Materials and semiconductor laboratories need to see what lies under a sample's surface. They need one instrument that images with a scanning electron beam while a focused ion beam cuts at the same spot. It must also deposit a protective metal strap from a gas, and lift out a thin slice for another microscope. One operator runs it all day in an ordinary laboratory, with footsteps and pumps nearby. Carbon must not build up on the sample, and a technician must be able to reach everything round the sample for service.

This is a premium product: image quality and uptime matter more than cost. About 60 are built a year.

The maker has turning, milling, grinding, sheet metal, welding, coil winding, electronics and clean assembly. It buys castings, forgings, mouldings, ceramics, printed parts, plating and catalogue vacuum components.

| Target or limit | Value |
|---|---|
| Floor space, closed | 1450 x 1450 mm at most |
| Height | 2100 mm at most |
| Mass | 1100 kg at most |
| Beam energy, electrons and ions | 25 keV at least |
| Electron image detail | 3 nm or finer |
| Sample travel across the beam | 90 x 90 mm at least |
| Sample holder | standard 12.7 mm stub with 3.2 mm pin |
| Sample height on the stub | up to 6 mm |
| Fresh sample under vacuum | within 5 minutes |
| Hand force to load a sample | 25 N at most |
| Pressure at the sample | 1e-5 mbar or lower |
| X-rays outside | 1 µSv/h at most |
| Mains | one 230 V, 16 A socket |
| Laboratory services | air at 6 bar, dry nitrogen, water at 20 °C, dry backing pump of 5 m³/h with a KF25 port |

## Design

**What the brief asks of the structure**

Detail of 3 nm calls for a short lens distance and a quiet support. Cutting and viewing at one spot fixes the geometry round the sample. Five minutes for a fresh sample rules the vacuum layout. I work outward from the point where the beams cross.

**1. The angle between the beams: 52°**

The electron column stands upright, with its lens tip 4.5 mm above the crossing. The lens is a cone of 28° half angle and the ion nose one of 20°, so 52° leaves 4° between them. At 45° the cones would meet about 35 mm from the crossing. A much larger angle would need more sample tilt to bring the surface square to the ions.

The sample tilts from -10° to 60° about a level axis through the crossing. At 52° a flat sample faces the ions and clears the lens cone by 10°. At 60° only 2° remain, about 0.2 mm at the tip.

**2. The stage hangs on the chamber door**

A stage on the chamber floor would cover the pump's opening and be reachable only by arm's length. On the door, the stage rolls out 250 mm for service. That brings the sample clear of the chamber; only the last 40 mm or so of the stage stay inside the opening.

- The door and its load are about 110 kg on two 30 mm rods, 540 N each. With the door out, the load acts 419 mm from the rear bush and the bushes are 68 mm apart. The front bush carries 540 × 419/68 = 3300 N, against a static rating of 5900 N.
- Tilt carries Z, then Y, X and rotation. Even 8 kg held 130 mm from the tilt axis needs 10 N m; the worm drive gives 15 N m and locks itself.
- X and Y travel 100 mm each on miniature rails. Z travels 40 mm, so that the platen's spigot can sink 1 mm below an incoming carrier.

**3. A fresh sample without venting the chamber**

Opening the door would let air and moisture into about 46 litres and onto the whole stage. A load lock holds 210 x 346 x 76 mm, or 5.5 litres. Pumping it from 1000 to 0.1 mbar moves 5.5 × ln(10,000) = 51 litres, under a minute at 1 l/s.

- The slit is 90 x 30 mm. With the carrier on the arm, 7.5 mm stay free over the stub.
- The arm travels 305 mm at 60 mm/s, about 5 s.
- The gate must not rub its seal. It rides on a trolley whose axles run in 12° slots in the gate, with 7 mm of travel, and these lift the plate 7 × sin 12° = 1.5 mm, twice the seal's 0.72 mm squeeze. Air in the lock presses the shut gate onto its seat.
- The lid is 12 mm aluminium, about 3.1 kg. Lifted at its front edge it needs half its weight, 15 N.

**4. Quiet support**

The chamber and columns stand on a 40 mm steel plate on four air isolators. The deck and panels touch only the frame, so a knock does not reach the beams directly. Rubber mounts at 10 Hz would pass 1/(2² - 1) = 33% of a 20 Hz shake; air at 2 Hz passes 1/(10² - 1) = 1%. Footsteps, though, come at about 2 Hz, where the air isolators amplify. The damping they need for 3 nm has to be worked out before release, then checked by measurement.

About 720 kg float, 180 kg per isolator. The open door adds 110 × 250/660/2 = 21 kg to each front one, within the 300 kg rating. Four stops limit the plate to 5 mm sideways and upward.

The frame is welded S235 tube. With 3000 N on each isolator post, the 60 x 60 x 4 base rails see about 40 MPa.

**5. The chamber: cast steel**

Aluminium would be lighter, but it does not screen stray magnetic fields and stops X-rays less well. A steel block of the chamber's outside size weighs 620 kg, of which more than half would become chips. At 60 a year, a casting round a foam pattern needs no draft or costly tooling. It is roughed, stress relieved and finished on a five-axis mill, then nickel plated inside and painted outside. The door is made the same way.

**6. Columns built as stacks**

Most column housings share a joint of four M6 screws and two dowels on a 132 mm circle. The dowels centre each housing on the next.

- Electron lens iron is annealed low-carbon steel C10C, nickel plated. The objective's coil sits outside the vacuum behind a stainless ring, and water cools the yoke.
- Vacuum housings near the sources are stainless 316 with copper gaskets. Separate ion pumps and column valves keep the sources evacuated while the chamber is vented.
- The main insulators are alumina, turned before firing and ground where they locate.
- Each source's leads lie in insulating oil, so no air gap carries the 30 kV.

**7. Tools at the crossing**

Two injectors stand at 45°. Extended, the needle's end is 0.6 mm from its aiming point. Its lower edge stands 0.6 cos 45° - 0.4 sin 45° = 0.14 mm over the surface. The lift-out needle comes in at 44° from upright, sealed by welded bellows and a shaft O-ring, and can pass the crossing by 1.5 mm. A backscatter detector slides in 150 mm and withdraws.

Against carbon, a copper shield under the chamber roof is cooled by 0.24 litres of liquid nitrogen. The can's thin neck leaks about 1.3 W. That alone would allow 39 kJ/1.3 W = 8 hours; radiation on the shield shortens it. One fill therefore does not last a working day, and the can must be topped up before it boils dry, at an interval still to be measured. Whether the shield keeps the sample free of carbon is to be tested too.

**How the pieces are made**

- Frame: tube sawn, drilled, welded and powder coated as one.
- Panels: sheet steel, laser cut and folded; the vented bay door is punched.
- Deck: two polyurethane castings from open moulds, with wide screw holes at their seam for casting scatter.
- Stage, gate and lock: mostly milled aluminium, with a bronze gate trolley.
- Column parts: turned, then milled and drilled.
- Bought: turbo pump, ion pumps, gauges, motors, guides, bearings, emitters, detectors, high voltage supplies, controller, isolators and seals.

**Order of assembly**

1. Weld and coat the frame; fit feet, isolators and floating plate.
2. Bolt on the chamber with its turbo pump; add the pumping line, gauges and rear panel.
3. Build the cold trap and stage on the door and roll it in.
4. Fit the lens parts and injectors, then stack both columns, sources last; hang the ion pumps.
5. Add gate, lock, arm and lid.
6. Add probe, backscatter detector and amplifiers.
7. Fit electronics, cables and hoses; leak test, bake and align.
8. Fit deck and the other panels.

**Check against the brief**

| Target | Verdict |
|---|---|
| Floor space | met: 1287 x 1300 mm, over the front stop button, lock and ion column |
| Height | met: 1886 mm over the top screws |
| Mass | met by estimate: 950 kg |
| 25 keV | open: supplies reach 30 kV, but a gap in the sources is to be calculated and the insulation tested |
| 3 nm detail | open: the isolators' damping is to be worked out, then the detail tested |
| Travel | met: 100 x 100 mm |
| Stub | met: the carrier takes the 3.2 mm pin |
| Sample height | met: 7.5 mm free in the slit |
| 5 minutes | to be tested; pumping and transfer work out at under 2 minutes |
| Hand force | met: 15 N |
| 1e-5 mbar | to be tested; 3e-6 is expected with a 685 l/s pump |
| X-rays | open: the lock's wall thickness is to be worked out, then the dose tested |
| Mains | met: 7 A for electronics, 2.2 A for baking and 0.2 A for control make 9.4 A |
| Services | not fully met: air, nitrogen and water have bulkhead unions, the backing pump a KF25 flange, but the cold shield needs liquid nitrogen, which is not on the list. Question to the buyer: can the laboratory supply it? |

**Trade-offs I accept**

- The lock and turbo pump share one backing line, so the turbo's backing valve shuts while the lock is roughed.
- The lock is aluminium. Its shielding stays open until the wall thickness needed is worked out. The X-ray survey starts at the ends of its slit, where the bronze trolley does not cover the opening.
- Changing a source means draining its oil first.
- Small motors, isolators and injector cylinders are held by two screws each. This saves assembly time but gives no spare fixing.

**Open points**

The model that follows settles none of these:

- Liquid nitrogen supply: this holds up release, as the shield against carbon depends on it.
- Topping-up interval of the can: the radiation on shield, finger and can must be added to the 1.3 W before release; the first instrument then confirms the interval.
- Gap in each source: the extractor's pin stands only 3.25 mm from the emitter's rim. The field there must be calculated and the gap tested for flashover before release.
- Damping of the isolators against footsteps, and wall thickness of the lock against X-rays: both must be worked out before release.

design.py (build123d, millimetres) builds the pieces and their assembly, and ends with product, the parts list, where each made piece names the folder of its shop programs. Its other words: bodies: what moves as one, the first standing still; joins: how the copies of a body hold; joints: a tree, each at 0 in the pose drawn; stops: copies that meet at the end of a range; loops: pins that close a linkage; couples: gears, screws, belts and cables; followers: pushed along until they touch; springs: their two ends; order: each copy with the way it comes from, and how far; show: about six seconds of the product at work; along: threaded on before the wire is fixed; yearly: how many are made in a year; spec: the ratings, loads, sizes and flows of such a product; drives: what moves each axis; tools: tool points with their payload; harnesses: wires and cables with their ends, holds and runs, cut to length; fills: oil, gas, sand, potting or vacuum in a vessel, not drawn. Part 1 of 14:

FILE: design.py
"""Dual beam FIB-SEM microscope with load lock, lift-out probe and cold trap."""

from collections import namedtuple
from functools import cache
from math import atan2, cos, degrees, hypot, pi, radians, sin, sqrt, tan

from build123d import *


ADD, CUT, KEEP = Mode.ADD, Mode.SUBTRACT, Mode.INTERSECT
RIGHT, LEFT, FAR, NEAR, UP, DOWN = (1, 0, 0), (-1, 0, 0), (0, 1, 0), (0, -1, 0), (0, 0, 1), (0, 0, -1)
BOTH = (-1, 1)
FLOOR = Location()

# ---- Standards
THREADS = {2: (0.4, 2.4, 3.8, 1.5), 2.5: (0.45, 2.9, 4.5, 2), 3: (0.5, 3.4, 5.5, 2.5), 4: (0.7, 4.5, 7, 3), 5: (0.8, 5.5, 8.5, 4),
           6: (1, 6.6, 10, 5), 8: (1.25, 9, 13, 6), 10: (1.5, 11, 16, 8), 12: (1.75, 13.5, 18, 10)}  # pitch, clearance hole, ISO 4762 head, key
SCREW_NORMS = {"Cap": "ISO4762", "Button": "ISO7380", "Set": "ISO4026"}
KF = {25: (40, 26.2, 28, 24), 40: (55, 41.2, 42, 38)}  # ISO 2861: outside, recess, tube, bore
KF_RIM, KF_RECESS, KF_WEB, KF_SLOPE = 3, 2.5, 3.9, tan(radians(15))
KF25_LEG = 50  # axis to face of crosses and angle valves
CF40_D, CF40_T, CF40_CIRCLE, CF40_WALL, CF40_KNIFE, CF40_TUBE, CF40_BORE = 70, 12.7, 58.7, 48.3, 41.9, 38, 35
CF100_D, CF100_HOLE, CF100_CIRCLE, CF100_WALL, CF100_KNIFE, CF_FLOOR, CF_TIP = 152, 8.4, 130.3, 120.6, 115.3, 1.2, 0.65
ISO160_D, ISO160_T, ISO160_RECESS, ISO160_DEEP, ISO160_CIRCLE, ISO160_BORE = 225, 16, 153, 4.5, 200, 150
RACK_W, RACK_HOLES = 482, 465  # 19 inch rack
RAIL_W, RAIL_H, RAIL_PITCH, RAIL_SEAT, GUIDE_H = 12, 8, 50, 3.5, 13  # miniature profile rail 12, with the long hole pitch of light loads
CARRIAGE_L, CARRIAGE_W, CARRIAGE_HOLES = 34.7, 27, (15, 20)
NEMA = {8: (20, 16, 2, 2.5, 15), 11: (28, 23, 2.5, 3.5, 22), 17: (42.3, 31, 3, 4.5, 22)}  # side, holes apart, thread, its depth, pilot
LEAD_NUTS = {5: (1, 18, 3, 8, 10, 13, 2), 8: (2, 22, 3.5, 10.2, 15, 16, 3)}  # lead, flange, its thickness, body, length, hole circle, screw
RING_BEARINGS = {20: (70, 12, 41.5, 6, 28, 57, 3, 3.3), 55: (120, 15, 85, 8, 65, 105, 5, 5.4)}  # outside, width, rollers, holes, their circles, screw, sink
SQUEEZE = 0.24  # of an O-ring's cord
PRESS_NUTS = {3: (4.2, 6.3, 1.5), 4: (5.4, 7.9, 2)}  # hole, body, its height
PRESS, MAGNET_D, MAGNET_T, MAGNET_SEAT = 0.02, 6, 3, 6.1  # what a dowel's hole is under its size; the magnets that work the switches
SLIP = 0.04  # it comes off what is pushed into a bore
SWITCH_X, SWITCH_W, SWITCH_T = (-5, 21), 8, 5  # flat switch, from its screw: cable end, sensing end
HEAD_L, HEAD_W, HEAD_T, HEAD_HOLES, SCALE_L, SCALE_W, SCALE_T = 22, 12.7, 8.5, 15, 120, 6, 2  # optical read head and its glass scale
CLIP_BORE, CLIP_T, CLIP_REACH = 3, 0.8, 7
CLIP_EYE = (CLIP_REACH, 0, CLIP_BORE / 2 + CLIP_T)
HOSE_D = 6  # air, nitrogen and water all run in hose 6 x 4
DIN_W, DIN_H, DIN_T = 35, 7.5, 1  # mounting rail to IEC 60715
RACK_SIZE, RACK_MODULE = 8, 0.5  # racks are drawn to their pitch lines, and pinions to their pitch circles


def seat(at, way=UP, across=None):
    """A place whose z runs along way, and whose x along across."""
    return Location(Plane(origin=at, x_dir=across or (FAR if abs(way[0]) > 0.99 else RIGHT), z_dir=way))


def spot(place, at=(0, 0, 0)):
    return [round(v, 4) for v in (place * Pos(*at)).position]


def heading(place, way=UP):
    return [round(v, 6) for v in (place * Pos(*way)).position - place.position]


def side_port(turn, r, z):
    """A place on a round wall that looks outward."""
    return Rot(0, 0, turn) * seat((r, 0, z), RIGHT)


def circle(d, count, z, start=0):
    return [(d / 2 * cos(a), d / 2 * sin(a), z) for a in (radians(start + k * 360 / count) for k in range(count))]


def corners(a, b, z):
    return [(i * a / 2, j * b / 2, z) for i in BOTH for j in BOTH]


def oblong(us, vs, r=0):
    return [(us[0], vs[0], r), (us[1], vs[0], r), (us[1], vs[1], r), (us[0], vs[1], r)]


# Each screwed joint and each seal stands once, in these tables: the pieces take their holes and grooves from them.
Screws = namedtuple("Screws", "piece kind d length grip sink frames seats")
Seal = namedtuple("Seal", "piece bore cord on_rod frames seats")
Tie = namedtuple("Tie", "bar side bridge")
Clip = namedtuple("Clip", "by place way", defaults=[FAR])
Cable = namedtuple("Cable", "kind d")
Mount = namedtuple("Mount", "on at out along after", defaults=[None])  # a cable mount glued to the face that looks along out
SCREWS, SEALS, CLINCHED = {}, {}, {}


def screws(key, kind, d, length, grip, frames, spots, way=UP, sink=0):
    """spots lie under the heads, which look along way; grip is the length before the thread takes hold; sink is the depth of a counterbore."""
    SCREWS[key] = Screws(f"{kind} screw M{d}x{length}", kind, d, length, grip, sink, frames if isinstance(frames, list) else [frames], [seat(p, way) for p in spots])


def sheet_screws(key, t, *joint):
    """Screws that go into press nuts behind sheet of thickness t."""
    screws(key, *joint)
    CLINCHED[key] = SCREWS[key]._replace(piece=f"Press nut M{SCREWS[key].d}", grip=t, seats=[at * seat((0, 0, -SCREWS[key].grip - t), DOWN) for at in SCREWS[key].seats])


def switch_screws(key, frames):
    screws(key, "Cap", 3, 10, SWITCH_T, frames, [(0, 0, SWITCH_T)])


def clip_screws(key, frames):
    screws(key, "Button", 3, 6, CLIP_T, frames, [(0, 0, CLIP_T)])


def o_ring(key, bore, cord, frames, at=(0, 0, 0), way=UP, on_rod=False):
    """at lies on the grooved face, which looks along way. A rod seal lies in a counterbore."""
    SEALS[key] = Seal(f"O-ring {bore}x{cord}", bore, cord, on_rod, frames if isinstance(frames, list) else [frames], [seat(at, way)])


def rail_holes(length):
    count = (length - 10) // RAIL_PITCH + 1
    return [((k - (count - 1) / 2) * RAIL_PITCH, 0, RAIL_SEAT) for k in range(count)]


def guide_screws(key, length, rails, carriages, plate, diagonal=False):
    """Screws of rails, and of a plate of that thickness on their carriages: in all four corners, or in two opposite ones."""
    grip = 5 if plate < 13 else 9 if plate < 21 else 17
    screws(key + " rail", "Cap", 3, 8, RAIL_SEAT, rails, rail_holes(length))
    screws(key + " carriage", "Cap", 3, grip + 3, grip, carriages, corners(*CARRIAGE_HOLES, GUIDE_H + grip)[::3 if diagonal else 1], sink=plate - grip)


def motor_screws(key, size, place, wall):
    _, apart, d, deep, _ = NEMA[size]
    screws(key, "Cap", d, int(wall + deep - 0.5), wall, place, corners(apart, apart, wall)[::1 if size > 11 else 3])  # the small ones by two opposite corners


def nut_screws(key, d, place):
    _, _, thick, _, _, apart, screw = LEAD_NUTS[d]
    screws(key, "Cap", screw, 2 * screw + 2, thick, place, circle(apart, 2, thick))


# ---- Console
PANEL_X, PANEL_Z, PANEL_T, PANEL_DEEP = (-548, 572), (42, 797), 1.5, 20
CONSOLE_Y, CONSOLE_MID = 460, sum(PANEL_X) / 2
PANEL_SCREW_IN, PANEL_SCREW_Z = 33, 125
DECK_Z, DECK_SEAM, DECK_NOSE, DECK_BOW, DECK_LIP_Z = (805, 830), 175, -648, 50, 774
BOW_R = (CONSOLE_Y ** 2 + DECK_BOW ** 2) / (2 * DECK_BOW)
DECK_WELL_X, DECK_WELL_Y = (-170, 203), (-290, 215)  # opening under chamber and gate
CABLE_WELL_X, CABLE_WELL_Y = 385, 175
NOSE_PANEL_Z, NOSE_PANEL_BACK = (114, 772), 11
COVER_OUT, COVER_Z, COVER_Y = 46, (507, 550, 698, 765), 445
FRAME_X, FRAME_Y, BASE_Z, CAGE = (-560, 570), 438, (140, 200), 40
BASE_RAIL_W, BASE_BEAM_W = 60, 80
BASE_WALL, CAGE_WALL, REAR_T, HOOK_T, LUG_T, HINGE_PIN_D = 4, 3, 2, 4, 6, 5
CAGE_Y, CAGE_Z = FRAME_Y - CAGE / 2, DECK_Z[0] - CAGE
POST_MID = (BASE_Z[1] + CAGE_Z) / 2
BEARER_X = 191
ISOLATOR_X, ISOLATOR_Y, ISOLATOR_Z, POST_CAP_T = 330, 240, (615, 715), 10
PLATE_X, PLATE_Y, PLATE_T = 390, 300, 40
PLATE_TOP = ISOLATOR_Z[1] + PLATE_T
FOOT_Y, FOOT_H, FOOT_BLOCK_Z = 360, 35, 70
HOOK_X = (PANEL_X[0] + 135, PANEL_X[1] - 135)
BAY_W, BAY_Z, BAY_DEEP, BAY_GAP, BAY_RANGE = 570, (48, 790), 14, 4, 120
BAY_SIDE_W = (PANEL_X[1] - PANEL_X[0] - BAY_W) / 2 - BAY_GAP
HEX_PITCH, HEX_AF, HEX_ACROSS, HEX_ROWS = 14, 11.5, 31, 53
RACK_Y, SUBRACK_W, SUBRACK_Z, SUBRACK_DEEP, MODULE_PITCH = 425, 430, (300, 566), 240, 61.5
SUPPLY_Z, FAN_AT = 250, (140, 625)
DOOR_STAY_T, DOOR_STAY_W, SHOULDER_D, SHOULDER_L = 3, 16, 6, 4

BASE_RAILS = [Pos(sum(FRAME_X) / 2, s * (FRAME_Y - BASE_RAIL_W / 2), sum(BASE_Z) / 2) for s in BOTH]
BASE_BEAMS = [Pos(x, 0, sum(BASE_Z) / 2) for x in (FRAME_X[0] + BASE_BEAM_W / 2, -ISOLATOR_X, ISOLATOR_X, FRAME_X[1] - BASE_BEAM_W / 2)]
FRONT_POSTS = [Pos(FRAME_X[0] + CAGE / 2, s * CAGE_Y, POST_MID) * Rot(90 + 90 * s, 0, 0) for s in BOTH]
REAR_POSTS = [Pos(FRAME_X[1] - CAGE / 2, s * CAGE_Y, POST_MID) for s in BOTH]
TOP_RAILS = [Pos(sum(FRAME_X) / 2, s * CAGE_Y, CAGE_Z + CAGE / 2) for s in BOTH]
TOP_BEAMS = [Pos(x, 0, CAGE_Z + CAGE / 2) for x in (FRAME_X[0] + CAGE / 2, FRAME_X[1] - CAGE / 2)]
DECK_BEARER = Pos(BEARER_X, 0, CAGE_Z + CAGE / 2)
ISOLATORS = [Pos(p) for p in corners(2 * ISOLATOR_X, 2 * ISOLATOR_Y, ISOLATOR_Z[0])]
FEET = [Pos(x, s * FOOT_Y, 0) * Rot(0, 0, 90 + 90 * s) for s in BOTH for x in (PANEL_X[0] + PANEL_SCREW_IN, PANEL_X[1] - PANEL_SCREW_IN)]
HOOKS = [Pos(x, s * FRAME_Y, PANEL_Z[1] - PANEL_T) * Rot(0, 0, 90 - 90 * s) for s in BOTH for x in HOOK_X]
RACK_UPRIGHTS = [Pos(CONSOLE_MID + s * RACK_HOLES / 2, RACK_Y, POST_MID) for s in BOTH]
FLOATING_PLATE = Pos(0, 0, ISOLATOR_Z[1])
DECK = Pos(0, 0, DECK_Z[1])
NOSE_PANEL = Pos(FRAME_X[0], 0, NOSE_PANEL_Z[0])
SIDE_PANEL = seat((CONSOLE_MID, -CONSOLE_Y, sum(PANEL_Z) / 2), NEAR)
BAY_SIDES = [seat((CONSOLE_MID + s * (BAY_W / 2 + BAY_GAP + BAY_SIDE_W / 2), CONSOLE_Y, sum(PANEL_Z) / 2), FAR, LEFT) for s in BOTH]
BAY_DOOR = seat((CONSOLE_MID, CONSOLE_Y, sum(BAY_Z) / 2), FAR, LEFT)
BAY_HINGE = Pos(CONSOLE_MID + (BAY_W - BAY_DEEP) / 2, CONSOLE_Y - BAY_DEEP / 2, 0)
BAY_CATCH = Pos(CONSOLE_MID - BAY_W / 2 + 40, FRAME_Y, 175)
REAR_PANEL = Pos(FRAME_X[1], 0, 0)
REAR_COVER = Pos(PANEL_X[1], 0, 0)
SUBRACK = Pos(CONSOLE_MID, RACK_Y, SUBRACK_Z[0])
HV_MODULES = [SUBRACK * Pos(-181 + k * MODULE_PITCH, 0, 2) for k in range(4)]
MODULE_DEEP, MODULE_BUS_Z, MODULE_BUS_X = 220, 247, 8
SOURCE_OUTLETS, LENS_OUTLETS, PUMP_OUTLETS = (30, (60, 130)), (18, (60, 130)), (14, (180, 205, 230))  # diameter and heights
CARD_CAGE = SUBRACK * Pos(124, 0, 2)
BOARD_T, CARD_SIZE, CARD_HOLES, BLOCK_W, BLOCK_H = 1.6, (160, 246), (140, 234), 10, 10
SCAN_BOARD = CARD_CAGE * seat((41, -120, 129), RIGHT)
IMAGING_BOARD = CARD_CAGE * seat((-63, -120, 129), RIGHT)
DEFLECTION_BOARD = IMAGING_BOARD * seat((0, 0, -BLOCK_W), DOWN)  # back to back on the same blocks
JACK_PEGS, ION_SOCKET_PEGS = ((-69.4, -82), 11.43, 3.25), ((-75.3, -24), 22.7, 3)  # middle, pitch and holes for the pegs of an RJ45 jack and a Micro-Fit socket
BOARD_BLOCKS = [at * Pos(x, y) * Rot(0, 0, 180 * (y > 0)) for at in (SCAN_BOARD, IMAGING_BOARD) for x, y, _ in corners(*CARD_HOLES, 0)]
SCAN_NETS = ("UPPER_X", "UPPER_Y", "LOWER_X", "LOWER_Y", "STIG_X", "STIG_Y")  # a deflector is two facing coils in series, a stigmator four in alternate senses
LENS_PINS = ("+24V", "OBJECTIVE", *(f"{net}_{side}" for net in SCAN_NETS for side in "AB"))
COLUMN_PINS = ("COLUMN_24V", "GND", "SCLK", "DIN", "SYNC_3", "GND", "VIDEO", "GND")
CONTROL_PINS = ("GND", "VIDEO", "SYNC_3", "DIN", "SCLK", "SYNC_1", "SYNC_2", "GND", "+5V", "BEAM_ON")
MODULE_PINS = ("+24V", "GND", *("BEAM_24V", "GND") * 3)
BUS_PINS, INTERLOCK_PINS = ("BUS_A", "BUS_B", "GND"), CONTROL_PINS[-2:]
ION_PINS = ("ION_24V", "GND", "ION_SCLK", "ION_SYNC", *(f"ION_DIN_{k}" for k in (1, 2, 3, 4)), "UNBLANK", "GND", "CUP_COARSE", "CUP_FINE")
DEFLECTOR_NETS = {**{name: [f"{name.upper()}_{k}" for k in range(1, 9)] for name in ("lower", "upper")}, "blanker": ["BLANKER", "BLANKER_RETURN"], "cup": ["BEAM_CURRENT"]}
DEFLECTOR_PINS = sum(DEFLECTOR_NETS.values(), [])
SE_PINS, IN_LENS_PINS = ("DETECTOR_24V", "SE_GAIN", "GND", "SE_VIDEO"), ("DETECTOR_24V", "LENS_GAIN", "GND")
DIODE_PINS, CAMERA_PINS = ("ANODE", "CATHODE"), ("+12V", "GND", "CAMERA")
CONDENSER_PINS, PREAMPLIFIER_PINS = ("+24V", "CONDENSER_1", "+24V", "CONDENSER_2"), ("+24V", "GND", "SIGNAL")
RACK_SUPPLY = Pos(CONSOLE_MID, RACK_Y, SUPPLY_Z)
FAN = seat((FAN_AT[0], RACK_Y, FAN_AT[1]), FAR, LEFT)
VALVE_ISLAND = seat((FRAME_X[1], -108, 420), LEFT, NEAR)
ISLAND_PORTS = [(12 * k - 54, 25, 38) for k in range(10)]
POST_CAPS = [at * Rot(0, 0, 180 * (at.position.X > 0)) for at in ISOLATORS]
LEVELLERS = [at * Pos(122, 0, 0) for at in (POST_CAPS[0], *POST_CAPS[2:])]  # the last feeds both far isolators, so that all four resist roll across the short span
TRAVEL_STOPS, FLOAT = [at * Pos(85, 0, 0) for at in POST_CAPS], 5  # the plate can move so far each way
TRAVEL_STOP_D, TRAVEL_STOP_H, TRAVEL_STOP_HEAD = 24, PLATE_TOP + FLOAT - ISOLATOR_Z[0], (45, 36, 8)
BAY_SWITCH = seat((CONSOLE_MID - BAY_W / 2 + 25, FRAME_Y - 10, BASE_Z[1]), UP, FAR)
BAY_MAGNET = seat((BAY_SWITCH.position.X, CONSOLE_Y - PANEL_T, BASE_Z[1] + SWITCH_T / 2), NEAR)
STAY_PIVOT, STAY_GUIDE = Vector(170, 440, CAGE_Z - SHOULDER_L - 10), Vector(20, CAGE_Y, CAGE_Z - 10)
STAY_OPEN = Vector(spot(BAY_HINGE * Rot(0, 0, -BAY_RANGE) * BAY_HINGE.inverse(), STAY_PIVOT))
STAY_SLOT = [hypot(at.X - STAY_GUIDE.X, at.Y - STAY_GUIDE.Y) for at in (STAY_PIVOT, STAY_OPEN)]
DOOR_STAY = seat(STAY_PIVOT, UP, (STAY_GUIDE.X - STAY_PIVOT.X, STAY_GUIDE.Y - STAY_PIVOT.Y, 0))
SENSOR_BOX = Pos(-100, -225, PLATE_TOP)
SENSOR_PORTS = [(14 * k - 56, 0, 29) for k in range(9)]
TIE_BARS, TIE_PITCH, TIE_Z = [Pos(x, 0, PLATE_TOP) for x in (270, 345)], 12, 20

sheet_screws("valve island", REAR_T, "Cap", 4, 12, 6, VALVE_ISLAND, circle(148, 2, 6))
screws("isolator", "Cap", 6, 16, 6, ISOLATORS, corners(96, 96, 6)[::3])
screws("plate", "Cap", 12, 55, PLATE_T, FLOOR, corners(2 * ISOLATOR_X, 2 * ISOLATOR_Y, PLATE_TOP))
screws("panel", "Button", 5, 12, PANEL_T, FEET, [(0, FOOT_Y - CONSOLE_Y, PANEL_SCREW_Z)], NEAR)
sheet_screws("nose panel", REAR_T, "Button", 4, 8, CAGE_WALL, FLOOR, [(FRAME_X[0] + CAGE_WALL, s * (CAGE_Y + 10), POST_MID + z) for s in BOTH for z in (-220, 220)], RIGHT, CAGE - CAGE_WALL)
screws("rear panel", "Button", 5, 12, REAR_T, FLOOR, [(PANEL_X[1], s * CAGE_Y, z) for s in BOTH for z in (230, 670)], RIGHT)
sheet_screws("rear cover", REAR_T, "Button", 4, 8, PANEL_T, REAR_COVER, [(PANEL_T, y, z) for y in (-360, 360) for z in (COVER_Z[0] - 14, COVER_Z[3] + 14)], RIGHT)
screws("front deck", "Cap", 6, 55, CAGE, FLOOR, [(x, s * CAGE_Y, CAGE_Z) for s in BOTH for x in (-470, 130)], DOWN)
screws("rear deck", "Cap", 6, 55, CAGE, FLOOR, [(490, s * CAGE_Y, CAGE_Z) for s in BOTH], DOWN)
screws("deck seam", "Cap", 5, 25, 19, FLOOR, [(BEARER_X, s * y, DECK_Z[1] - 6) for s in BOTH for y in (CAGE_Y, 310)], sink=6)
screws("subrack", "Button", 5, 12, 2, SUBRACK, [(s * RACK_HOLES / 2, 2, z) for s in BOTH for z in (38, 228)], FAR)
screws("rack supply", "Button", 5, 12, 3, RACK_SUPPLY, [(s * RACK_HOLES / 2, 3, z) for s in BOTH for z in (-38, 38)], FAR)
screws("module", "Button", 4, 8, 2, HV_MODULES, [(0, y, -2) for y in (-30, -190)], DOWN)
sheet_screws("card cage", 2, "Button", 4, 8, 2, CARD_CAGE, [(x, y, -2) for x in (-53, 70) for y in (-30, -170)], DOWN)
screws("card", "Button", 3, 6, BOARD_T, [SCAN_BOARD, IMAGING_BOARD, DEFLECTION_BOARD], corners(*CARD_HOLES, BOARD_T))
screws("board block", "Button", 3, 6, 2, BOARD_BLOCKS, [(0, -BLOCK_H - 2, -BLOCK_W / 2)], NEAR)
screws("motor controller", "Button", 4, 8, 2, CARD_CAGE, [(-7, y, 258) for y in (-40, -160)])
screws("door catch", "Button", 4, 8, 3, BAY_CATCH, [(s * 16, 3, 0) for s in BOTH], FAR)
screws("fan plate", "Button", 5, 12, 2, FLOOR, [(CONSOLE_MID + RACK_HOLES / 2, RACK_Y + 2, FAN_AT[1] + s * 38) for s in BOTH], FAR)
sheet_screws("fan", 2, "Cap", 4, 30, 25, FAN, corners(82.5, 82.5, -25), DOWN)
screws("leveller", "Button", 5, 12, 5, LEVELLERS, circle(44, 2, 5, 90))
screws("sensor box", "Cap", 4, 12, 5, SENSOR_BOX, circle(142, 2, 5))
screws("tie bar", "Button", 5, 12, REAR_T, TIE_BARS, [(12, s * (CABLE_WELL_Y + 14), REAR_T) for s in BOTH])
switch_screws("bay switch", BAY_SWITCH)

# ---- Services on the rear panel
DIN_RAIL, DIN_L = seat((FRAME_X[1], 182, 390), LEFT, NEAR), 236
RAIL_UNITS = {"End stop-1": (8, 44, 35), "Breaker-1": (35.6, 85, 68), "Control supply-1": (22.5, 90, 100), "Safety relay-1": (22.5, 99, 110), "Contactor-1": (45, 85, 97),
              **{f"Rail terminal-{k}": (5.2, 48, 42) for k in (1, 2, 3)}, "Heater relay-1": (36, 85, 68), "End stop-2": (8, 44, 35)}  # width, height, depth, in their row
RAIL_WIDTHS = [size[0] for size in RAIL_UNITS.values()]
ON_RAIL = {name: DIN_RAIL * Pos(sum(RAIL_WIDTHS[:k]) + (RAIL_WIDTHS[k] - sum(RAIL_WIDTHS)) / 2, 0, DIN_H) for k, name in enumerate(RAIL_UNITS)}
MAINS_INLET, MAIN_SWITCH, STOP_BUTTON = (seat((PANEL_X[1], 350, z), RIGHT) for z in (240, 330, 440))
FRONT_STOP = Pos(DECK_NOSE + BOW_R, 0) * side_port(185, BOW_R - NOSE_PANEL_BACK - PRESS, 725)  # under the deck's nose, in reach from the chamber door and the lock
NETWORK_SOCKET = seat((PANEL_X[1], 180, 240), RIGHT)
INLET_HOLE, INLET_PINS, BUTTON_HOLE = (33, 25), ((-6.5, -4), (6.5, -4), (0, 4)), 22.3  # IEC 60320 C20; IEC 60947-5-1
NECK_D, NECK_L = 22, 8
EARTH_STUDS = [seat((PANEL_X[1], y, z), LEFT) for y, z in ((270, 230), (90, 470), (20, 450), (-15, 470))]
BULKHEADS = [seat((PANEL_X[1], y, 250), RIGHT) for y in (-340, -280, -180, -120)]  # air, nitrogen, water in, water out
BULKHEAD_D, BULKHEAD_IN = 14, 24
REGULATOR = seat((FRAME_X[1], -300, 420), LEFT, NEAR)
REGULATOR_PORTS = [(-42, y, z) for z in (14, 32) for y in (-9, 9)]
NITROGEN_PORTS = [(s * 6, 0, -BULKHEAD_IN - 22) for s in BOTH]
REAR_NUTS = ("rear cover", "foreline union", "valve island", "din rail", "mains inlet", "regulator")

sheet_screws("din rail", REAR_T, "Button", 4, 8, DIN_T, DIN_RAIL, circle(DIN_L - 20, 2, DIN_T))
sheet_screws("mains inlet", REAR_T, "Cap", 3, 8, 3, MAINS_INLET, circle(42, 2, 3))
sheet_screws("regulator", REAR_T, "Button", 4, 8, 3, REGULATOR, [(x, 30, 3) for x in (-34, 30)])

# ---- Chamber. Its pieces, and all that it carries, are measured from the crossing of the beams.
CROSSING_Z, ION_ANGLE, PROBE_ANGLE, INJECTOR_ANGLE, DETECTOR_ANGLE = 1120, 52, 44, 45, -29
CHAMBER_X, CHAMBER_Y, CHAMBER_Z, CREASE_Z, FACET = (-178, 210), 235, (-270, 165), 43, 25
BROW_X, BROW_Z = -202, 120
DOOR_X, DOOR_Z, DOOR_TRAVEL = -300, (-258, 117), 250
ROOM_X, ROOM_Y, ROOM_Z, ROOM_R = (-268, 160), 195, (-205, 80), (60, 80)
DOOR_CORD, DOOR_SEAL_OUT, DOVETAIL = 5.3, 12, 24
DOOR_GROOVE = (4, 3.5, 2.3)  # depth, half its width in the corners, half its mouth on the straights
DOOR_ROD_D, DOOR_ROD_Y, DOOR_ROD_Z, DOOR_ROD_IN, BUSH_D, BUSH_L = 30, 192, -232, 50, 47, 68
STOP_WEB_T, BUFFER_T = 6, 6  # the open door is stopped by a web of the chamber behind the bushes
DOOR_ROD_OUT = 2 * BUSH_L + STOP_WEB_T + DOOR_TRAVEL + BUFFER_T
BLANK_D, BLANK_CIRCLE, SMALL_BLANK_D, SMALL_BLANK_CIRCLE, BLANK_T = 106, 90, 66, 54, 8
COLUMN_BORE, ION_SEAT, PROBE_SEAT, INJECTOR_SEAT = 124, 190, 200, 205
STUB_L, DETECTOR_Z, GAUGE_W, GAUGE_Z = 22, -10, 88, (16, 76, 82, 94)
TRAP_X, TRAP_Z, TRAP_D, TRAP_H, TRAP_PIPE_L, TRAP_LID_T = -540, -17, 104, (-63, 59), 152, 6
PEDESTALS_APART, PEDESTAL_H = (270, 300), CROSSING_Z + CHAMBER_Z[0] - PLATE_TOP
TURBO_H, TURBO_PORT = 250, (113, 180)
TRAP_BORE, TRAP_FLOOR_T, TRAP_FLANGE_T, TRAP_STUB_L, CAN_D, CAN_WALL = 82, 4, 10, 40, 72, 2
CAN_Z, CAN_NECK = (-54, 17), (18, 17.4)  # 0.24 l; the thin neck lets in 1.3 W
FINGER_D, FINGER_END, FINGER_BOSS_D, FINGER_BOSS_X = 12, -276, 16, (17, 39)
COLD_SHIELD_T, COLD_SHIELD_Z, COLD_SHIELD_X, COLD_SHIELD_W, COLD_STRAP_W = 3, 73, (-197, -94, -68), 80, 18
STRAP_CHANNEL, STRAP_CHANNEL_X = oblong((-14, 14), (-4, ROOM_Z[1]), 8.5), FINGER_END - 3

CROSS = Pos(0, 0, CROSSING_Z)
ION = CROSS * Rot(-ION_ANGLE, 0, 0)
PROBE = CROSS * Rot(0, -PROBE_ANGLE, 0)
INJECTORS = [CROSS * Rot(0, 0, 90 - 45 * s) * Pos(0.4, 0) * Rot(0, INJECTOR_ANGLE, 0) for s in BOTH]  # they aim beside the crossing, clear of both beams, the probe and each other
DETECTOR = CROSS * Rot(0, 0, DETECTOR_ANGLE) * Pos(0, 0, DETECTOR_Z)
DETECTOR_PORT = CROSS * seat((CHAMBER_X[1], CHAMBER_X[1] * tan(radians(DETECTOR_ANGLE)), DETECTOR_Z), RIGHT)
FACET_FACE = CROSS * Rot(90 - FACET, 0, 0) * Pos(0, 0, CHAMBER_Y * cos(radians(FACET)) + CREASE_Z * sin(radians(FACET)))
DOOR_PORTS = [CROSS * seat((-242, s * CHAMBER_Y, -70), (0, s, 0)) for s in BOTH]
BLANKS = [FACET_FACE * Rot(0, 0, 30), DOOR_PORTS[0]]
SMALL_BLANK = FACET_FACE * Pos(138, 0, 0)
SE_DETECTOR = CROSS * seat((CHAMBER_X[1], 60, 35), RIGHT)
CAMERA_PORT = CROSS * seat((CHAMBER_X[1], -140, 62), RIGHT)
GAUGE_STUB = CROSS * seat((CHAMBER_X[1], -150, -158), RIGHT)
GAUGE = GAUGE_STUB * Pos(0, 0, STUB_L + KF_WEB)
DOOR_RODS = [CROSS * seat((CHAMBER_X[0], s * DOOR_ROD_Y, DOOR_ROD_Z), RIGHT) for s in BOTH]
BALL_BUSHES = [at * Pos(0, 0, z) for z in (BUSH_L, 0) for at in DOOR_RODS]  # the front ones carry 3300 N each with the door drawn out
DOOR_HANDLE = CROSS * seat((DOOR_X, 0, -237), LEFT)
TRAP_PIPE = CROSS * seat((DOOR_X, 0, TRAP_Z), LEFT)
TRAP_JOINT = TRAP_PIPE * Pos(0, 0, TRAP_PIPE_L + KF_WEB / 2) * Rot(0, 0, 150)
TRAP = CROSS * Pos(TRAP_X, 0, TRAP_Z)
TRAP_CLIPS = [TRAP * Rot(0, 0, a) for a in (85, 265)]
TURBO_JOINT = CROSS * seat((0, 0, CHAMBER_Z[0] - KF_WEB / 2), DOWN)
TURBO = TURBO_JOINT * Pos(0, 0, KF_WEB / 2)
BACKING_VALVE = seat(spot(TURBO, (TURBO_PORT[0] + KF_WEB, 0, TURBO_PORT[1])), RIGHT, DOWN)
FORE_CROSS = Pos(*spot(BACKING_VALVE, (2 * KF25_LEG + KF_WEB, 0, KF25_LEG)))
ROUGHING_VALVE = FORE_CROSS * seat((-KF25_LEG, -2 * KF25_LEG - KF_WEB, 0), RIGHT, FAR)
PIRANI = FORE_CROSS * seat((0, KF25_LEG + KF_WEB, 0), FAR)
FORE_HOSE = FORE_CROSS * Pos(0, 0, -KF25_LEG - KF_WEB)
LOCK_HOSE = Pos(*spot(ROUGHING_VALVE, (0, 0, -KF_WEB)))
FORELINE_UNION, UNION_L = seat((PANEL_X[1], 0, 260), RIGHT), 30
TURBO_WATER = [TURBO * Rot(0, 0, turn) * seat((97, 0, 225), RIGHT) for turn in (75, 105)]
CHAMBER_VENT = CROSS * seat((-145, 0, CHAMBER_Z[0]), DOWN)
DOOR_SWITCH = CROSS * seat((CHAMBER_X[0] + SWITCH_X[1], -80, CHAMBER_Z[0]), DOWN, LEFT)
DOOR_MAGNET = CROSS * seat((CHAMBER_X[0] - 8, DOOR_SWITCH.position.Y, DOOR_Z[0] + 1), DOWN)
HEATER_CLIP = CROSS * seat((20, CHAMBER_Y, -165 - CLIP_REACH), FAR, UP)
EYE_BOLTS = [(-170, 135), (180, 135), (20, -145)]

screws("chamber", "Cap", 12, 160, PLATE_T + PEDESTAL_H, FLOATING_PLATE, corners(*PEDESTALS_APART, 0), DOWN)
screws("blank", "Cap", 4, 12, 4, BLANKS + DOOR_PORTS[1:], circle(BLANK_CIRCLE, 3, 4), sink=BLANK_T - 4)
o_ring("blank", 70, 3, BLANKS + DOOR_PORTS[1:])
screws("small port", "Cap", 4, 12, 4, [SMALL_BLANK, SE_DETECTOR], circle(SMALL_BLANK_CIRCLE, 2, 4), sink=BLANK_T - 4)
o_ring("small port", 36, 3, [SMALL_BLANK, SE_DETECTOR])
screws("camera port", "Cap", 3, 12, 6, CAMERA_PORT, circle(26, 2, 6))
o_ring("camera port", 12, 2, CAMERA_PORT)
screws("door rod", "Cap", 10, 35, 16, DOOR_RODS, [(0, 0, -DOOR_ROD_IN - 16)], DOWN, sink=56)
screws("rod washer", "Cap", 8, 25, 4, DOOR_RODS, [(0, 0, DOOR_ROD_OUT + 4)])
screws("ball bush", "Cap", 4, 12, 0, BALL_BUSHES, [(0, CHAMBER_Z[0] + 5 - DOOR_ROD_Z, BUSH_L / 2)], NEAR, sink=5)  # their tips stand in the locating holes
screws("door handle", "Cap", 6, 40, 30, DOOR_HANDLE, circle(280, 2, 30), sink=16)
screws("trap pipe", "Cap", 5, 20, TRAP_FLANGE_T, TRAP_PIPE, circle(70, 3, TRAP_FLANGE_T, 90))
o_ring("trap pipe", 48, 3, TRAP_PIPE)
o_ring("trap lid", 86, 3, TRAP, (0, 0, TRAP_H[1]))
screws("trap clip", "Cap", 3, 10, 6, TRAP_CLIPS, [(TRAP_D / 2 + 6, 0, TRAP_H[1] - 8)], RIGHT)
screws("cold shield", "Button", 5, 12, COLD_SHIELD_T, CROSS, [(FINGER_END + COLD_SHIELD_T, 0, TRAP_Z)], RIGHT)
sheet_screws("foreline union", REAR_T, "Cap", 4, 12, 4, FORELINE_UNION, circle(58, 2, 4, 45))
switch_screws("door switch", DOOR_SWITCH)
screws("turbo", "Cap", 10, 35, ISO160_T + KF_WEB, TURBO, circle(ISO160_CIRCLE, 8, ISO160_T, 22.5))

# ---- Stage: tilt carries Z, then Y, X and rotation
TILT_RANGE, Z_TRAVEL, XY_TRAVEL = (-10, 60), 40, 100
TILT_WHEEL_D, TILT_WORM_D, SPIN_WHEEL_D, SPIN_WORM_D, MESH_GAP = 120, 16, 40, 9, 0.2  # pitch circles: module 1, 120 teeth; module 0.5, 80 teeth
TILT_PLATE_X, Z_SLIDE_T, Z_RAIL_L, XY_RAIL_L = (-222, -208), 12, 120, 145
Z_SLIDE_X, Z_SCREW_X = TILT_PLATE_X[1] + GUIDE_H, -155
STAGE_BASE_Z, TABLE_T, HEAD_WALL = (-102, -88), 8, 3
Y_TABLE_Z = STAGE_BASE_Z[1] + GUIDE_H
X_TABLE_Z = Y_TABLE_Z + TABLE_T + GUIDE_H
PLATEN_Z, PLATEN_D, SPIGOT_D, SPIGOT_H, CARRIER_D, CARRIER_FOOT_D, CARRIER_GROOVE, DETENT_Z = (-24, -18), 39, 12, 5.5, 50, 46, (-16.5, -11.5), -14
TILT_PLATE_Y, SHELF_T, OVERRUN, STOP_PIN_D, STOP_POST_D, STOP_POST_L = 58, 10, 1, 4, 10, 55  # hard stops stand OVERRUN (mm or degrees) past each range
TRIP_Y, TRIP_TOP, SCALE_GAP, Y_TABLE_Y, STOP_POST_THREAD = -24, -30, 2.5, 38, 10

TILT_BEARING = CROSS * seat((ROOM_X[0], 0, 0), RIGHT) * Rot(0, 0, 22.5)
TILT_MOTOR = CROSS * seat((-245, 50, -(TILT_WHEEL_D + TILT_WORM_D) / 2 - MESH_GAP), NEAR)
Z_RAILS = [CROSS * seat((TILT_PLATE_X[1], s * 46, -57), RIGHT, UP) for s in BOTH]
Z_CARRIAGES = [at * Pos(x, 0, 0) for x in (3, 39) for at in Z_RAILS]
Z_MOTOR = CROSS * seat((Z_SCREW_X, 0, 24), DOWN)
Z_NUT = CROSS * seat((Z_SCREW_X, 0, -12), UP, FAR)
Y_RAILS = [CROSS * seat((s * 45, 0, STAGE_BASE_Z[1]), UP, FAR) for s in BOTH]
Y_MOTOR = CROSS * seat((96, 80, -73), NEAR)
Y_NUT = Y_MOTOR * Pos(0, 0, 84)
X_RAILS = [CROSS * Pos(0, s * 26, Y_TABLE_Z + TABLE_T) for s in BOTH]
X_MOTOR = CROSS * seat((-80, 56, -61), RIGHT)
X_NUT = X_MOTOR * Pos(0, 0, 84)
SPIN_BEARING = CROSS * Pos(0, 0, X_TABLE_Z + TABLE_T)
SPIN_MOTOR = CROSS * seat(((SPIN_WHEEL_D + SPIN_WORM_D) / 2 + MESH_GAP, 39, -28), NEAR)
STOP_POSTS = [CROSS * Rot(-tilt + s * OVERRUN, 0, 0) * seat((ROOM_X[0], s * (TILT_PLATE_Y + STOP_POST_D / 2), -112), RIGHT) for s, tilt in zip((1, -1), TILT_RANGE)]
Z_STOPS = [CROSS * seat((TILT_PLATE_X[0], TRIP_Y, TRIP_TOP - Z_TRAVEL + s * (Z_TRAVEL + OVERRUN + STOP_PIN_D / 2)), RIGHT) for s in BOTH]
Y_STOP, X_STOP = CROSS * seat((-15, 11, Y_TABLE_Z + TABLE_T - 1), DOWN, FAR), CROSS * seat((0, 0, X_TABLE_Z + TABLE_T - 1), DOWN)
TILT_SWITCH = TILT_MOTOR * seat((1, -23, 93), NEAR)  # it faces the tilt plate only within the range
Z_SWITCH = CROSS * seat((TILT_PLATE_X[1], TRIP_Y + 5 + SWITCH_X[1], TRIP_TOP - Z_TRAVEL), RIGHT, NEAR)  # it faces the trip block only within the range
SPIN_SWITCH = CROSS * seat((0, SPIN_WHEEL_D / 2 + 0.5 + SWITCH_X[1], PLATEN_Z[0] + 0.5), UP, NEAR)  # a notch in the platen marks zero
Y_SCALE, Y_HEAD = CROSS * seat((15, 0, STAGE_BASE_Z[1]), UP, FAR), CROSS * seat((15, 0, Y_TABLE_Z), DOWN, FAR)
X_SCALE = CROSS * seat((0, -Y_TABLE_Y, Y_TABLE_Z + TABLE_T / 2), NEAR)
X_HEAD = X_SCALE * seat((0, 0, SCALE_T + SCALE_GAP + HEAD_T), DOWN, LEFT)
PLATEN_DOWEL = CROSS * Pos(-14, 0, PLATEN_Z[0] - 5)
DETENTS = [CROSS * Rot(0, 0, turn) * seat((SPIGOT_D / 2 + 0.05, 0, DETENT_Z), LEFT) for turn in (90, 270)]
DOOR_CLIPS = [CROSS * seat((ROOM_X[0], 160, z), RIGHT, UP) for z in (-109, -45, -93, -77, -61)]
STAGE_CLIPS = [CROSS * at for at in (seat((TILT_PLATE_X[1], 45, 10), RIGHT, UP), seat((-60, 80, sum(STAGE_BASE_Z) / 2), FAR, DOWN), seat((-80, 90, -61), LEFT, DOWN),
                                     seat((0, 76, X_TABLE_Z + TABLE_T), UP, LEFT))]

screws("tilt bearing", "Cap", 5, 20, 9.6, TILT_BEARING, circle(105, 8, 9.6))
screws("tilt plate", "Cap", 5, 50, 39, TILT_BEARING, circle(65, 8, 54), sink=6)
screws("worm bracket", "Cap", 5, 20, 6, CROSS, [(ROOM_X[0] + 6, y, -84) for y in (-26, -9, 8)], RIGHT, sink=6)
motor_screws("tilt motor", 17, TILT_MOTOR, 6)
screws("tilt worm", "Set", 3, 3, 0, TILT_MOTOR, [(5.5, 0, 14)], RIGHT, sink=3)
guide_screws("z", Z_RAIL_L, Z_RAILS, Z_CARRIAGES, Z_SLIDE_T, diagonal=True)
motor_screws("z motor", 17, Z_MOTOR, SHELF_T)
nut_screws("z nut", 8, Z_NUT)
screws("stage base", "Cap", 5, 25, 14, CROSS, [(Z_SLIDE_X + Z_SLIDE_T / 2, y, STAGE_BASE_Z[0]) for y in (-48, -16, 16, 48)], DOWN)
guide_screws("y", XY_RAIL_L, Y_RAILS, Y_RAILS, TABLE_T)
motor_screws("y motor", 11, Y_MOTOR, 5.5)
nut_screws("y nut", 5, Y_NUT)
guide_screws("x", XY_RAIL_L, X_RAILS, X_RAILS, TABLE_T)
motor_screws("x motor", 11, X_MOTOR, 5.5)
nut_screws("x nut", 5, X_NUT)
screws("spin bearing", "Cap", 3, 14, 8.7, SPIN_BEARING, circle(57, 6, 8.7))
screws("platen", "Cap", 3, 20, 12.5, SPIN_BEARING, circle(28, 3, 24.5), sink=3.5)
motor_screws("spin motor", 8, SPIN_MOTOR, 4)
screws("spin worm", "Set", 2, 3, 0, SPIN_MOTOR, [(0, 5, 11)], FAR)
screws("stub", "Set", 2, 3, 0, CROSS, [(-4.6, 0, -5.5)], LEFT, sink=4)
screws("trip block", "Cap", 3, 14, 8, CROSS, [(Z_SLIDE_X + 8, TRIP_Y, TRIP_TOP - Z_TRAVEL / 2 + s * 12) for s in BOTH], RIGHT, sink=Z_SLIDE_T - 8)
screws("y head", "Cap", 2, 6, HEAD_WALL, Y_HEAD, circle(HEAD_HOLES, 2, -HEAD_WALL), DOWN, sink=TABLE_T - HEAD_WALL)
screws("x head", "Cap", 2, 6, HEAD_WALL, X_HEAD, circle(HEAD_HOLES, 2, -HEAD_WALL), DOWN)
for joint, faces in (("tilt switch", TILT_SWITCH), ("z switch", Z_SWITCH), ("spin switch", SPIN_SWITCH)):
    switch_screws(joint, faces)
for joint, faces in zip(("door clip", "tilt clip", "z clip", "y clip", "x clip"), (DOOR_CLIPS, *STAGE_CLIPS)):
    clip_screws(joint, faces)

# ---- Load lock
HOUSING_X, HOUSING_Y, HOUSING_Z = 176, -292, (-120, 32)
LOCK_X, LOCK_FRONT, LOCK_CORNER, LOCK_Z, LID_T = 125, -697, -690, (-106, 6), 12
WING_X, WING_FRONT, WING_R, WING_Z = 183, -683, 38, 8
FINGER_W, FINGER_Z, FINGER_DEEP = 64, -82, 12
SKIRT_X, SKIRT_TOP_Y, SKIRT_FOOT = 178, -508, (-427, -272)
SCREEN_T, SCREEN_HOLE, SCREEN_FIELD = 1, 5, (8, 43, 25)
LID_HINGE_Y, HINGE_BAR_T, LID_RANGE = -306, 6, 95
LID_FLOAT = 2  # the pins rise so far in their slots: the lid lies level on the free O-ring, and the air presses it home
LOCK_ROOM_X, LOCK_ROOM_Y, LOCK_FLOOR, LID_CORD = 105, (-672, -326), -70, 4
SLIT_Z, SLIT_CORD = -41, 3
SLIT = oblong((-45, 45), (SLIT_Z - 15, SLIT_Z + 15), 6)
GATE_X, GATE_Y, GATE_BACK, GATE_T, GATE_H, GATE_STROKE, BONNET_T = 58, -247, -281, 9, 48, 49, 12  # the cylinder has 1 of stroke in hand
GATE_WEDGE, GATE_CAM, CHEEK_X, GATE_ROOF_T, AXLE_D, AXLE_L, WHEEL_D, WHEEL_W = 12, 7, 47, 4, 5, 130, 16, 5
GATE_TOP = SLIT_Z + GATE_H / 2
TROLLEY_X, TROLLEY_Y, TROLLEY_Z, GATE_SPRING = 41, (-279, -258), (-66, -22), (8, 6.4, 20)
ARM_Z, ARM_W, ARM_RAIL_L, ARM_STROKE, ARM_PINION_D, ARM_WINDOW = (-52, -44), 56, 345, 305, 20, 25
FORK_Y = -XY_TRAVEL / 2 - ARM_STROKE
LOAD_Z = (sum(ARM_Z) / 2 + ARM_Z[1] - sum(CARRIER_GROOVE)) / 2  # the stage's height at which the fork runs in the carrier's groove
POCKET_R, POCKET_TOP, WING_EDGE = 10.5, GATE_TOP + 1, 4

GATE_SEAT = CROSS * seat((0, GATE_Y, SLIT_Z), FAR)
GATE_AXLES = [CROSS * Pos(0, GATE_BACK + WHEEL_D / 2 + SLIP, z) * Rot(GATE_WEDGE, 0, 0) * seat((0, 0, 0), RIGHT, UP) for z in (-33, -52)]  # x runs up the gate's slots
GATE_PADS = [CROSS * Pos(s * 52, GATE_Y - 12, POCKET_TOP - 3) for s in BOTH]
GATE_SPRINGS = [CROSS * Pos(s * 22, -264, GATE_TOP - GATE_ROOF_T - GATE_SPRING[2]) for s in BOTH]
SLIT_FACES = [CROSS * seat((0, -CHAMBER_Y, SLIT_Z), FAR), CROSS * seat((0, HOUSING_Y, SLIT_Z), NEAR), GATE_SEAT]
BONNET = CROSS * Pos(0, -264, HOUSING_Z[0])
GATE_CYLINDER = BONNET * Pos(0, 0, -BONNET_T) * Rot(0, 0, -90)
LID_HINGE = CROSS * seat((0, LID_HINGE_Y, LOCK_Z[1] + LID_T / 2), RIGHT)
LID_ENDS = [LID_HINGE * Rot(90 - 90 * s, 0, 0) * Pos(0, 0, LOCK_X - 1) for s in BOTH]
COVER_POSTS = [CROSS * Pos(s * LOCK_X, y, 0) * Rot(0, 0, 90 - 90 * s) for s in BOTH for y in (-335, -600)]
SKIRT_SLOPE = Vector(0, SKIRT_TOP_Y - SKIRT_FOOT[0], LOCK_Z[0] - 3 - SKIRT_FOOT[1])
SKIRT_SCREEN = CROSS * seat(Vector(0, *SKIRT_FOOT) + SKIRT_SLOPE / 2, (0, -SKIRT_SLOPE.Z, SKIRT_SLOPE.Y))
ARM_RAIL = CROSS * seat((0, sum(LOCK_ROOM_Y) / 2, LOCK_FLOOR), UP, FAR)
ARM_CARRIAGE = ARM_RAIL * Pos(-ARM_STROKE / 2, 0, 0)
ARM_DRIVE = CROSS * Pos(RACK_MODULE - RACK_SIZE - (ARM_W + ARM_PINION_D) / 2, -355, LOCK_Z[0])
LOCK_STUB = CROSS * seat((60, -370, LOCK_Z[0]), DOWN)
VENT_VALVES = [CHAMBER_VENT, CROSS * seat((-92, -400, LOCK_Z[0]), DOWN)]
ARM_MAGNETS = [CROSS * Pos(x, y, ARM_Z[0]) for x, y in ((-21, -450), (21, -650))]
ARM_SENSORS = [at * seat((0, out, LOCK_FLOOR - 5 - ARM_Z[0]), DOWN) for at, out in zip(ARM_MAGNETS, (0, ARM_STROKE))]  # they sense through the floor
SENSOR_L = 50
LID_SWITCH = CROSS * seat((-LOCK_X, -440, LOCK_Z[1] - 1 - SWITCH_X[1]), LEFT, UP)
LID_MAGNET = CROSS * Pos(6 - LOCK_X, LID_SWITCH.position.Y, LOCK_Z[1] + 0.2)
GATE_SWITCHES = [GATE_CYLINDER * Rot(0, 0, turn) * seat((20.5, 0, z), RIGHT, UP) for turn, z in ((0, -26), (180, -66))]  # shut, open
KF25_JOINTS = [GAUGE * Pos(0, 0, -KF_WEB / 2), BACKING_VALVE * Pos(0, 0, -KF_WEB / 2),
               *(FORE_CROSS * seat(Vector(way) * (KF25_LEG + KF_WEB / 2), way) for way in (UP, NEAR, FAR, DOWN)),
               FORELINE_UNION * Pos(0, 0, -UNION_L - KF_WEB / 2) * Rot(0, 0, 90), ROUGHING_VALVE * Pos(0, 0, -KF_WEB / 2) * Rot(0, 0, -90), LOCK_STUB * Pos(0, 0, STUB_L + KF_WEB / 2)]
KF25_PAIRS = [("Port stub-1", "Chamber gauge-1"), ("Turbo case-1", "Angle valve-1"),
              *(("Foreline cross-1", other) for other in ("Angle valve-1", "Angle valve-2", "Pirani gauge-1", "Foreline hose-1")),
              ("Foreline hose-1", "Foreline union-1"), ("Angle valve-2", "Lock hose-1"), ("Lock hose-1", "Port stub-2")]

screws("port stub", "Cap", 4, 12, 4, [GAUGE_STUB, LOCK_STUB], circle(SMALL_BLANK_CIRCLE, 3, 4), sink=BLANK_T - 4)
o_ring("port stub", 36, 3, [GAUGE_STUB, LOCK_STUB])
screws("gate housing", "Cap", 8, 25, 11, CROSS, [(s * 158, -CHAMBER_Y - 11, z) for s in BOTH for z in (-12, -92)], NEAR, sink=46)
screws("bonnet", "Cap", 5, 20, BONNET_T, BONNET, corners(164, 32, -BONNET_T), DOWN)
screws("gate cylinder", "Cap", 5, 100, 94, GATE_CYLINDER, corners(32.5, 32.5, -94), DOWN)
o_ring("gate rod", 12, 2, GATE_CYLINDER, way=DOWN, on_rod=True)
screws("lock body", "Cap", 6, 25, 12, CROSS, [(s * 135, HOUSING_Y - 12, z) for s in BOTH for z in (-15, -85)], NEAR)
screws("hinge bar", "Cap", 4, 12, 2, CROSS, [(x, HOUSING_Y - 2, 25) for x in (-124, -110, -56, -42, 0, 42, 56, 110, 124)], NEAR, sink=4)
screws("cover post", "Cap", 5, 25, 17, COVER_POSTS, [(17, 0, z) for z in (-20, -80)], RIGHT, sink=34)
screws("wing", "Cap", 5, 120, WING_Z - LOCK_Z[0], COVER_POSTS, [(38, 0, LOCK_Z[0])], DOWN)
sheet_screws("skirt", PANEL_T, "Button", 3, 6, PANEL_T, CROSS, [(s * 160, y, LOCK_Z[0] - PANEL_T) for s in BOTH for y in (-312, -368)], DOWN)
guide_screws("arm", ARM_RAIL_L, [ARM_RAIL], [ARM_CARRIAGE], ARM_Z[1] - LOCK_FLOOR - GUIDE_H)
screws("arm rack", "Cap", 3, 20, (ARM_W - ARM_WINDOW) / 2, CROSS, [(-ARM_WINDOW / 2, y, sum(ARM_Z) / 2) for y in (-590, -530, -470)], RIGHT)
screws("arm drive", "Cap", 4, 16, 8, ARM_DRIVE, circle(42, 4, -8), DOWN)
o_ring("arm drive", 24, 3, ARM_DRIVE, way=DOWN)
screws("arm pinion", "Set", 3, 3, 0, ARM_DRIVE, [(0, -6, 49)], NEAR, sink=1)
screws("vent valve", "Cap", 3, 12, 6, VENT_VALVES, circle(30, 2, 6))
o_ring("vent valve", 12, 2, VENT_VALVES)
switch_screws("lid switch", LID_SWITCH)

# ---- Columns. Both are stacked from housings with one joint: four M6 and two dowels on a circle, and an O-ring inside it.
WORKING_DISTANCE, POLE_ANGLE, ION_DISTANCE, NOSE_ANGLE = 4.5, 28, 16.5, 20
YOKE_D, YOKE_FLANGE_D, YOKE_FLANGE_T, YOKE_TOP, CORE_T, NOSE_TOP = 160, 200, 20, 260, 15, 290
COLUMN_D, STACK_CIRCLE, APERTURE_H, CONDENSER_H, ION_LENS_H, VALVE_D, VALVE_H = 152, 132, 70, 110, 40, 176, 50
SOURCE_H, SOURCE_FLANGE_T, COLLAR_H, CAP_D, CAP_H, CAP_NOSE = 135, 20, 32, 144, 68, 77
CAP_BORE = 98
APERTURE_FLAT, PORT_FLAT, VALVE_FLAT, VALVE_Z, VALVE_STROKE = 76, 72, 82, 30, 12
APERTURE_Z, APERTURE_STROKE, APERTURE_PINION_D, APERTURE_PINION_Y, APERTURE_ROD_L, APERTURE_KEY = (33, 17), 12, 40, -135, 115, 93
NIPPLE_X, NIPPLE_Z, NIPPLE_L, CF_GAP, PUMP_SHIFT = 97, 65, 28, 0.7, 80
PUMP_X, PUMP_Y, PUMP_Z, PUMP_LEAD = (50, 170), 68.5, (-105, 38.5), (259, 24, -60)
STAY_X, STAY_T, STAY_Z = 245, 12, (95, 560)
ELECTRODE_T, CENTRE_T, SPACER_T, SPACER_FOOT, SPACER_BORE, SPACER_NECK_D, SEAT_BORE = 3, 4, 13, 4, 34, 42, 48  # 25 kV over 15 of ceramic at least
NOSE_LENS_Z, NOSE_JOINT, NOSE_SEAT, NOSE_WALL, LENS_GAP, RETAINER_L, SNOUT_T = 39, 91, 98, 2, 4.5, 20, 4
CENTRE_Z, SNOUT_Z = NOSE_SEAT + SPACER_T, NOSE_SEAT + SPACER_FOOT + RETAINER_L
STACK_Z = SNOUT_Z + SNOUT_T
LENS_H = 2 * (ELECTRODE_T + SPACER_T) + CENTRE_T
POLE_TOP, POLE_SPIGOT, POLE_BORE, GAP_RING_Z, YOKE_BORE, CORE_D, COIL_H = 87, (84, 10), 76, (105, 115), 100, 52, 85
SCAN_BORE, SCAN_Z, GLAND_D, FORMER_AF, SCAN_LEVELS, SCAN_COIL = 30, (112, 212), 38, 12, (12.5, 33.5, 54.5, 75.5), (20, 11.6, 5)
LINER_D, LINER_SEATS, WATER_R, WATER_W, WATER_DEEP, WATER_TURNS = 8, (7, 18), 56.3, 3, 9, (57, 75)
WATER_ARC = (WATER_TURNS[1] - 3, 366 + WATER_TURNS[0] - WATER_TURNS[1])  # start and sweep of the water channel
SUCTION_D, SUCTION_Z, CORE_BORE, SUCTION_BUSH_Z = (5, 4.4), (9.5, 240), 7, (26, SCAN_Z[1] + LINER_SEATS[1])
CONDENSER_BORE, CONDENSER_FLOOR, POLE_L, POLE_T, POLE_GAP, POLE_HOLE_R, CONDENSER_COIL_D = 104, 10, 22, 6, 6, 46, 80
STACK_D, STEM_D, SLEEVE_STEM, SLEEVE_HEAD, SHIELD_L, WIRE_D, OCTOPOLE_D, CENTRE_D = 56, 16, 23, 5, 42, 1.5, 5.5, 45
LENS_ROD_R, LENS_ROD_D, LENS_ROD_Z, ROD_SCREEN, CUP_D, CUP_H = 18, 3, (CENTRE_Z + 1, 272), (15, 13), 12, 8
NOSE_PORT_Z, NOSE_PORT_TURN, PLUG_D, SEAT_D, SEAT_Z, SOURCE_BORE, INSULATOR_D, SOURCE_PIN_L = 260, 50, 14, 16, 22, 108, 50, 115
SOURCE_PINS = [(0, -3.5, -64), (0, 0, -64), (0, 3.5, -64), (0, 13, -89)]  # heater, suppressor, heater, extractor
INSULATOR_WEB = (-66, -58, -44)  # its tip, the emitter's recess and the floor of its well
EXTRACTOR_SCREWS = (0, 120, 240)  # they centre it on the emitter
BRACKET_T, BRACKET_SIDE, BRACKET_LUG_T, KEY_D, KEY_L = 22, 39, 8, 4, 8
GEARBOX_SIDE, GEARBOX_Y, GEARBOX_Z, GEARBOX_RIB, MOTOR_LIFT, MOTOR_PAD = 47, (-160, -111), (2, 27, 43), 11.5, 14, 30
RACK_GUIDE_L, KNOB_D, KNOB_H, KNOB_THREAD, KNOB_X = 20, 14, 22, 9, -8
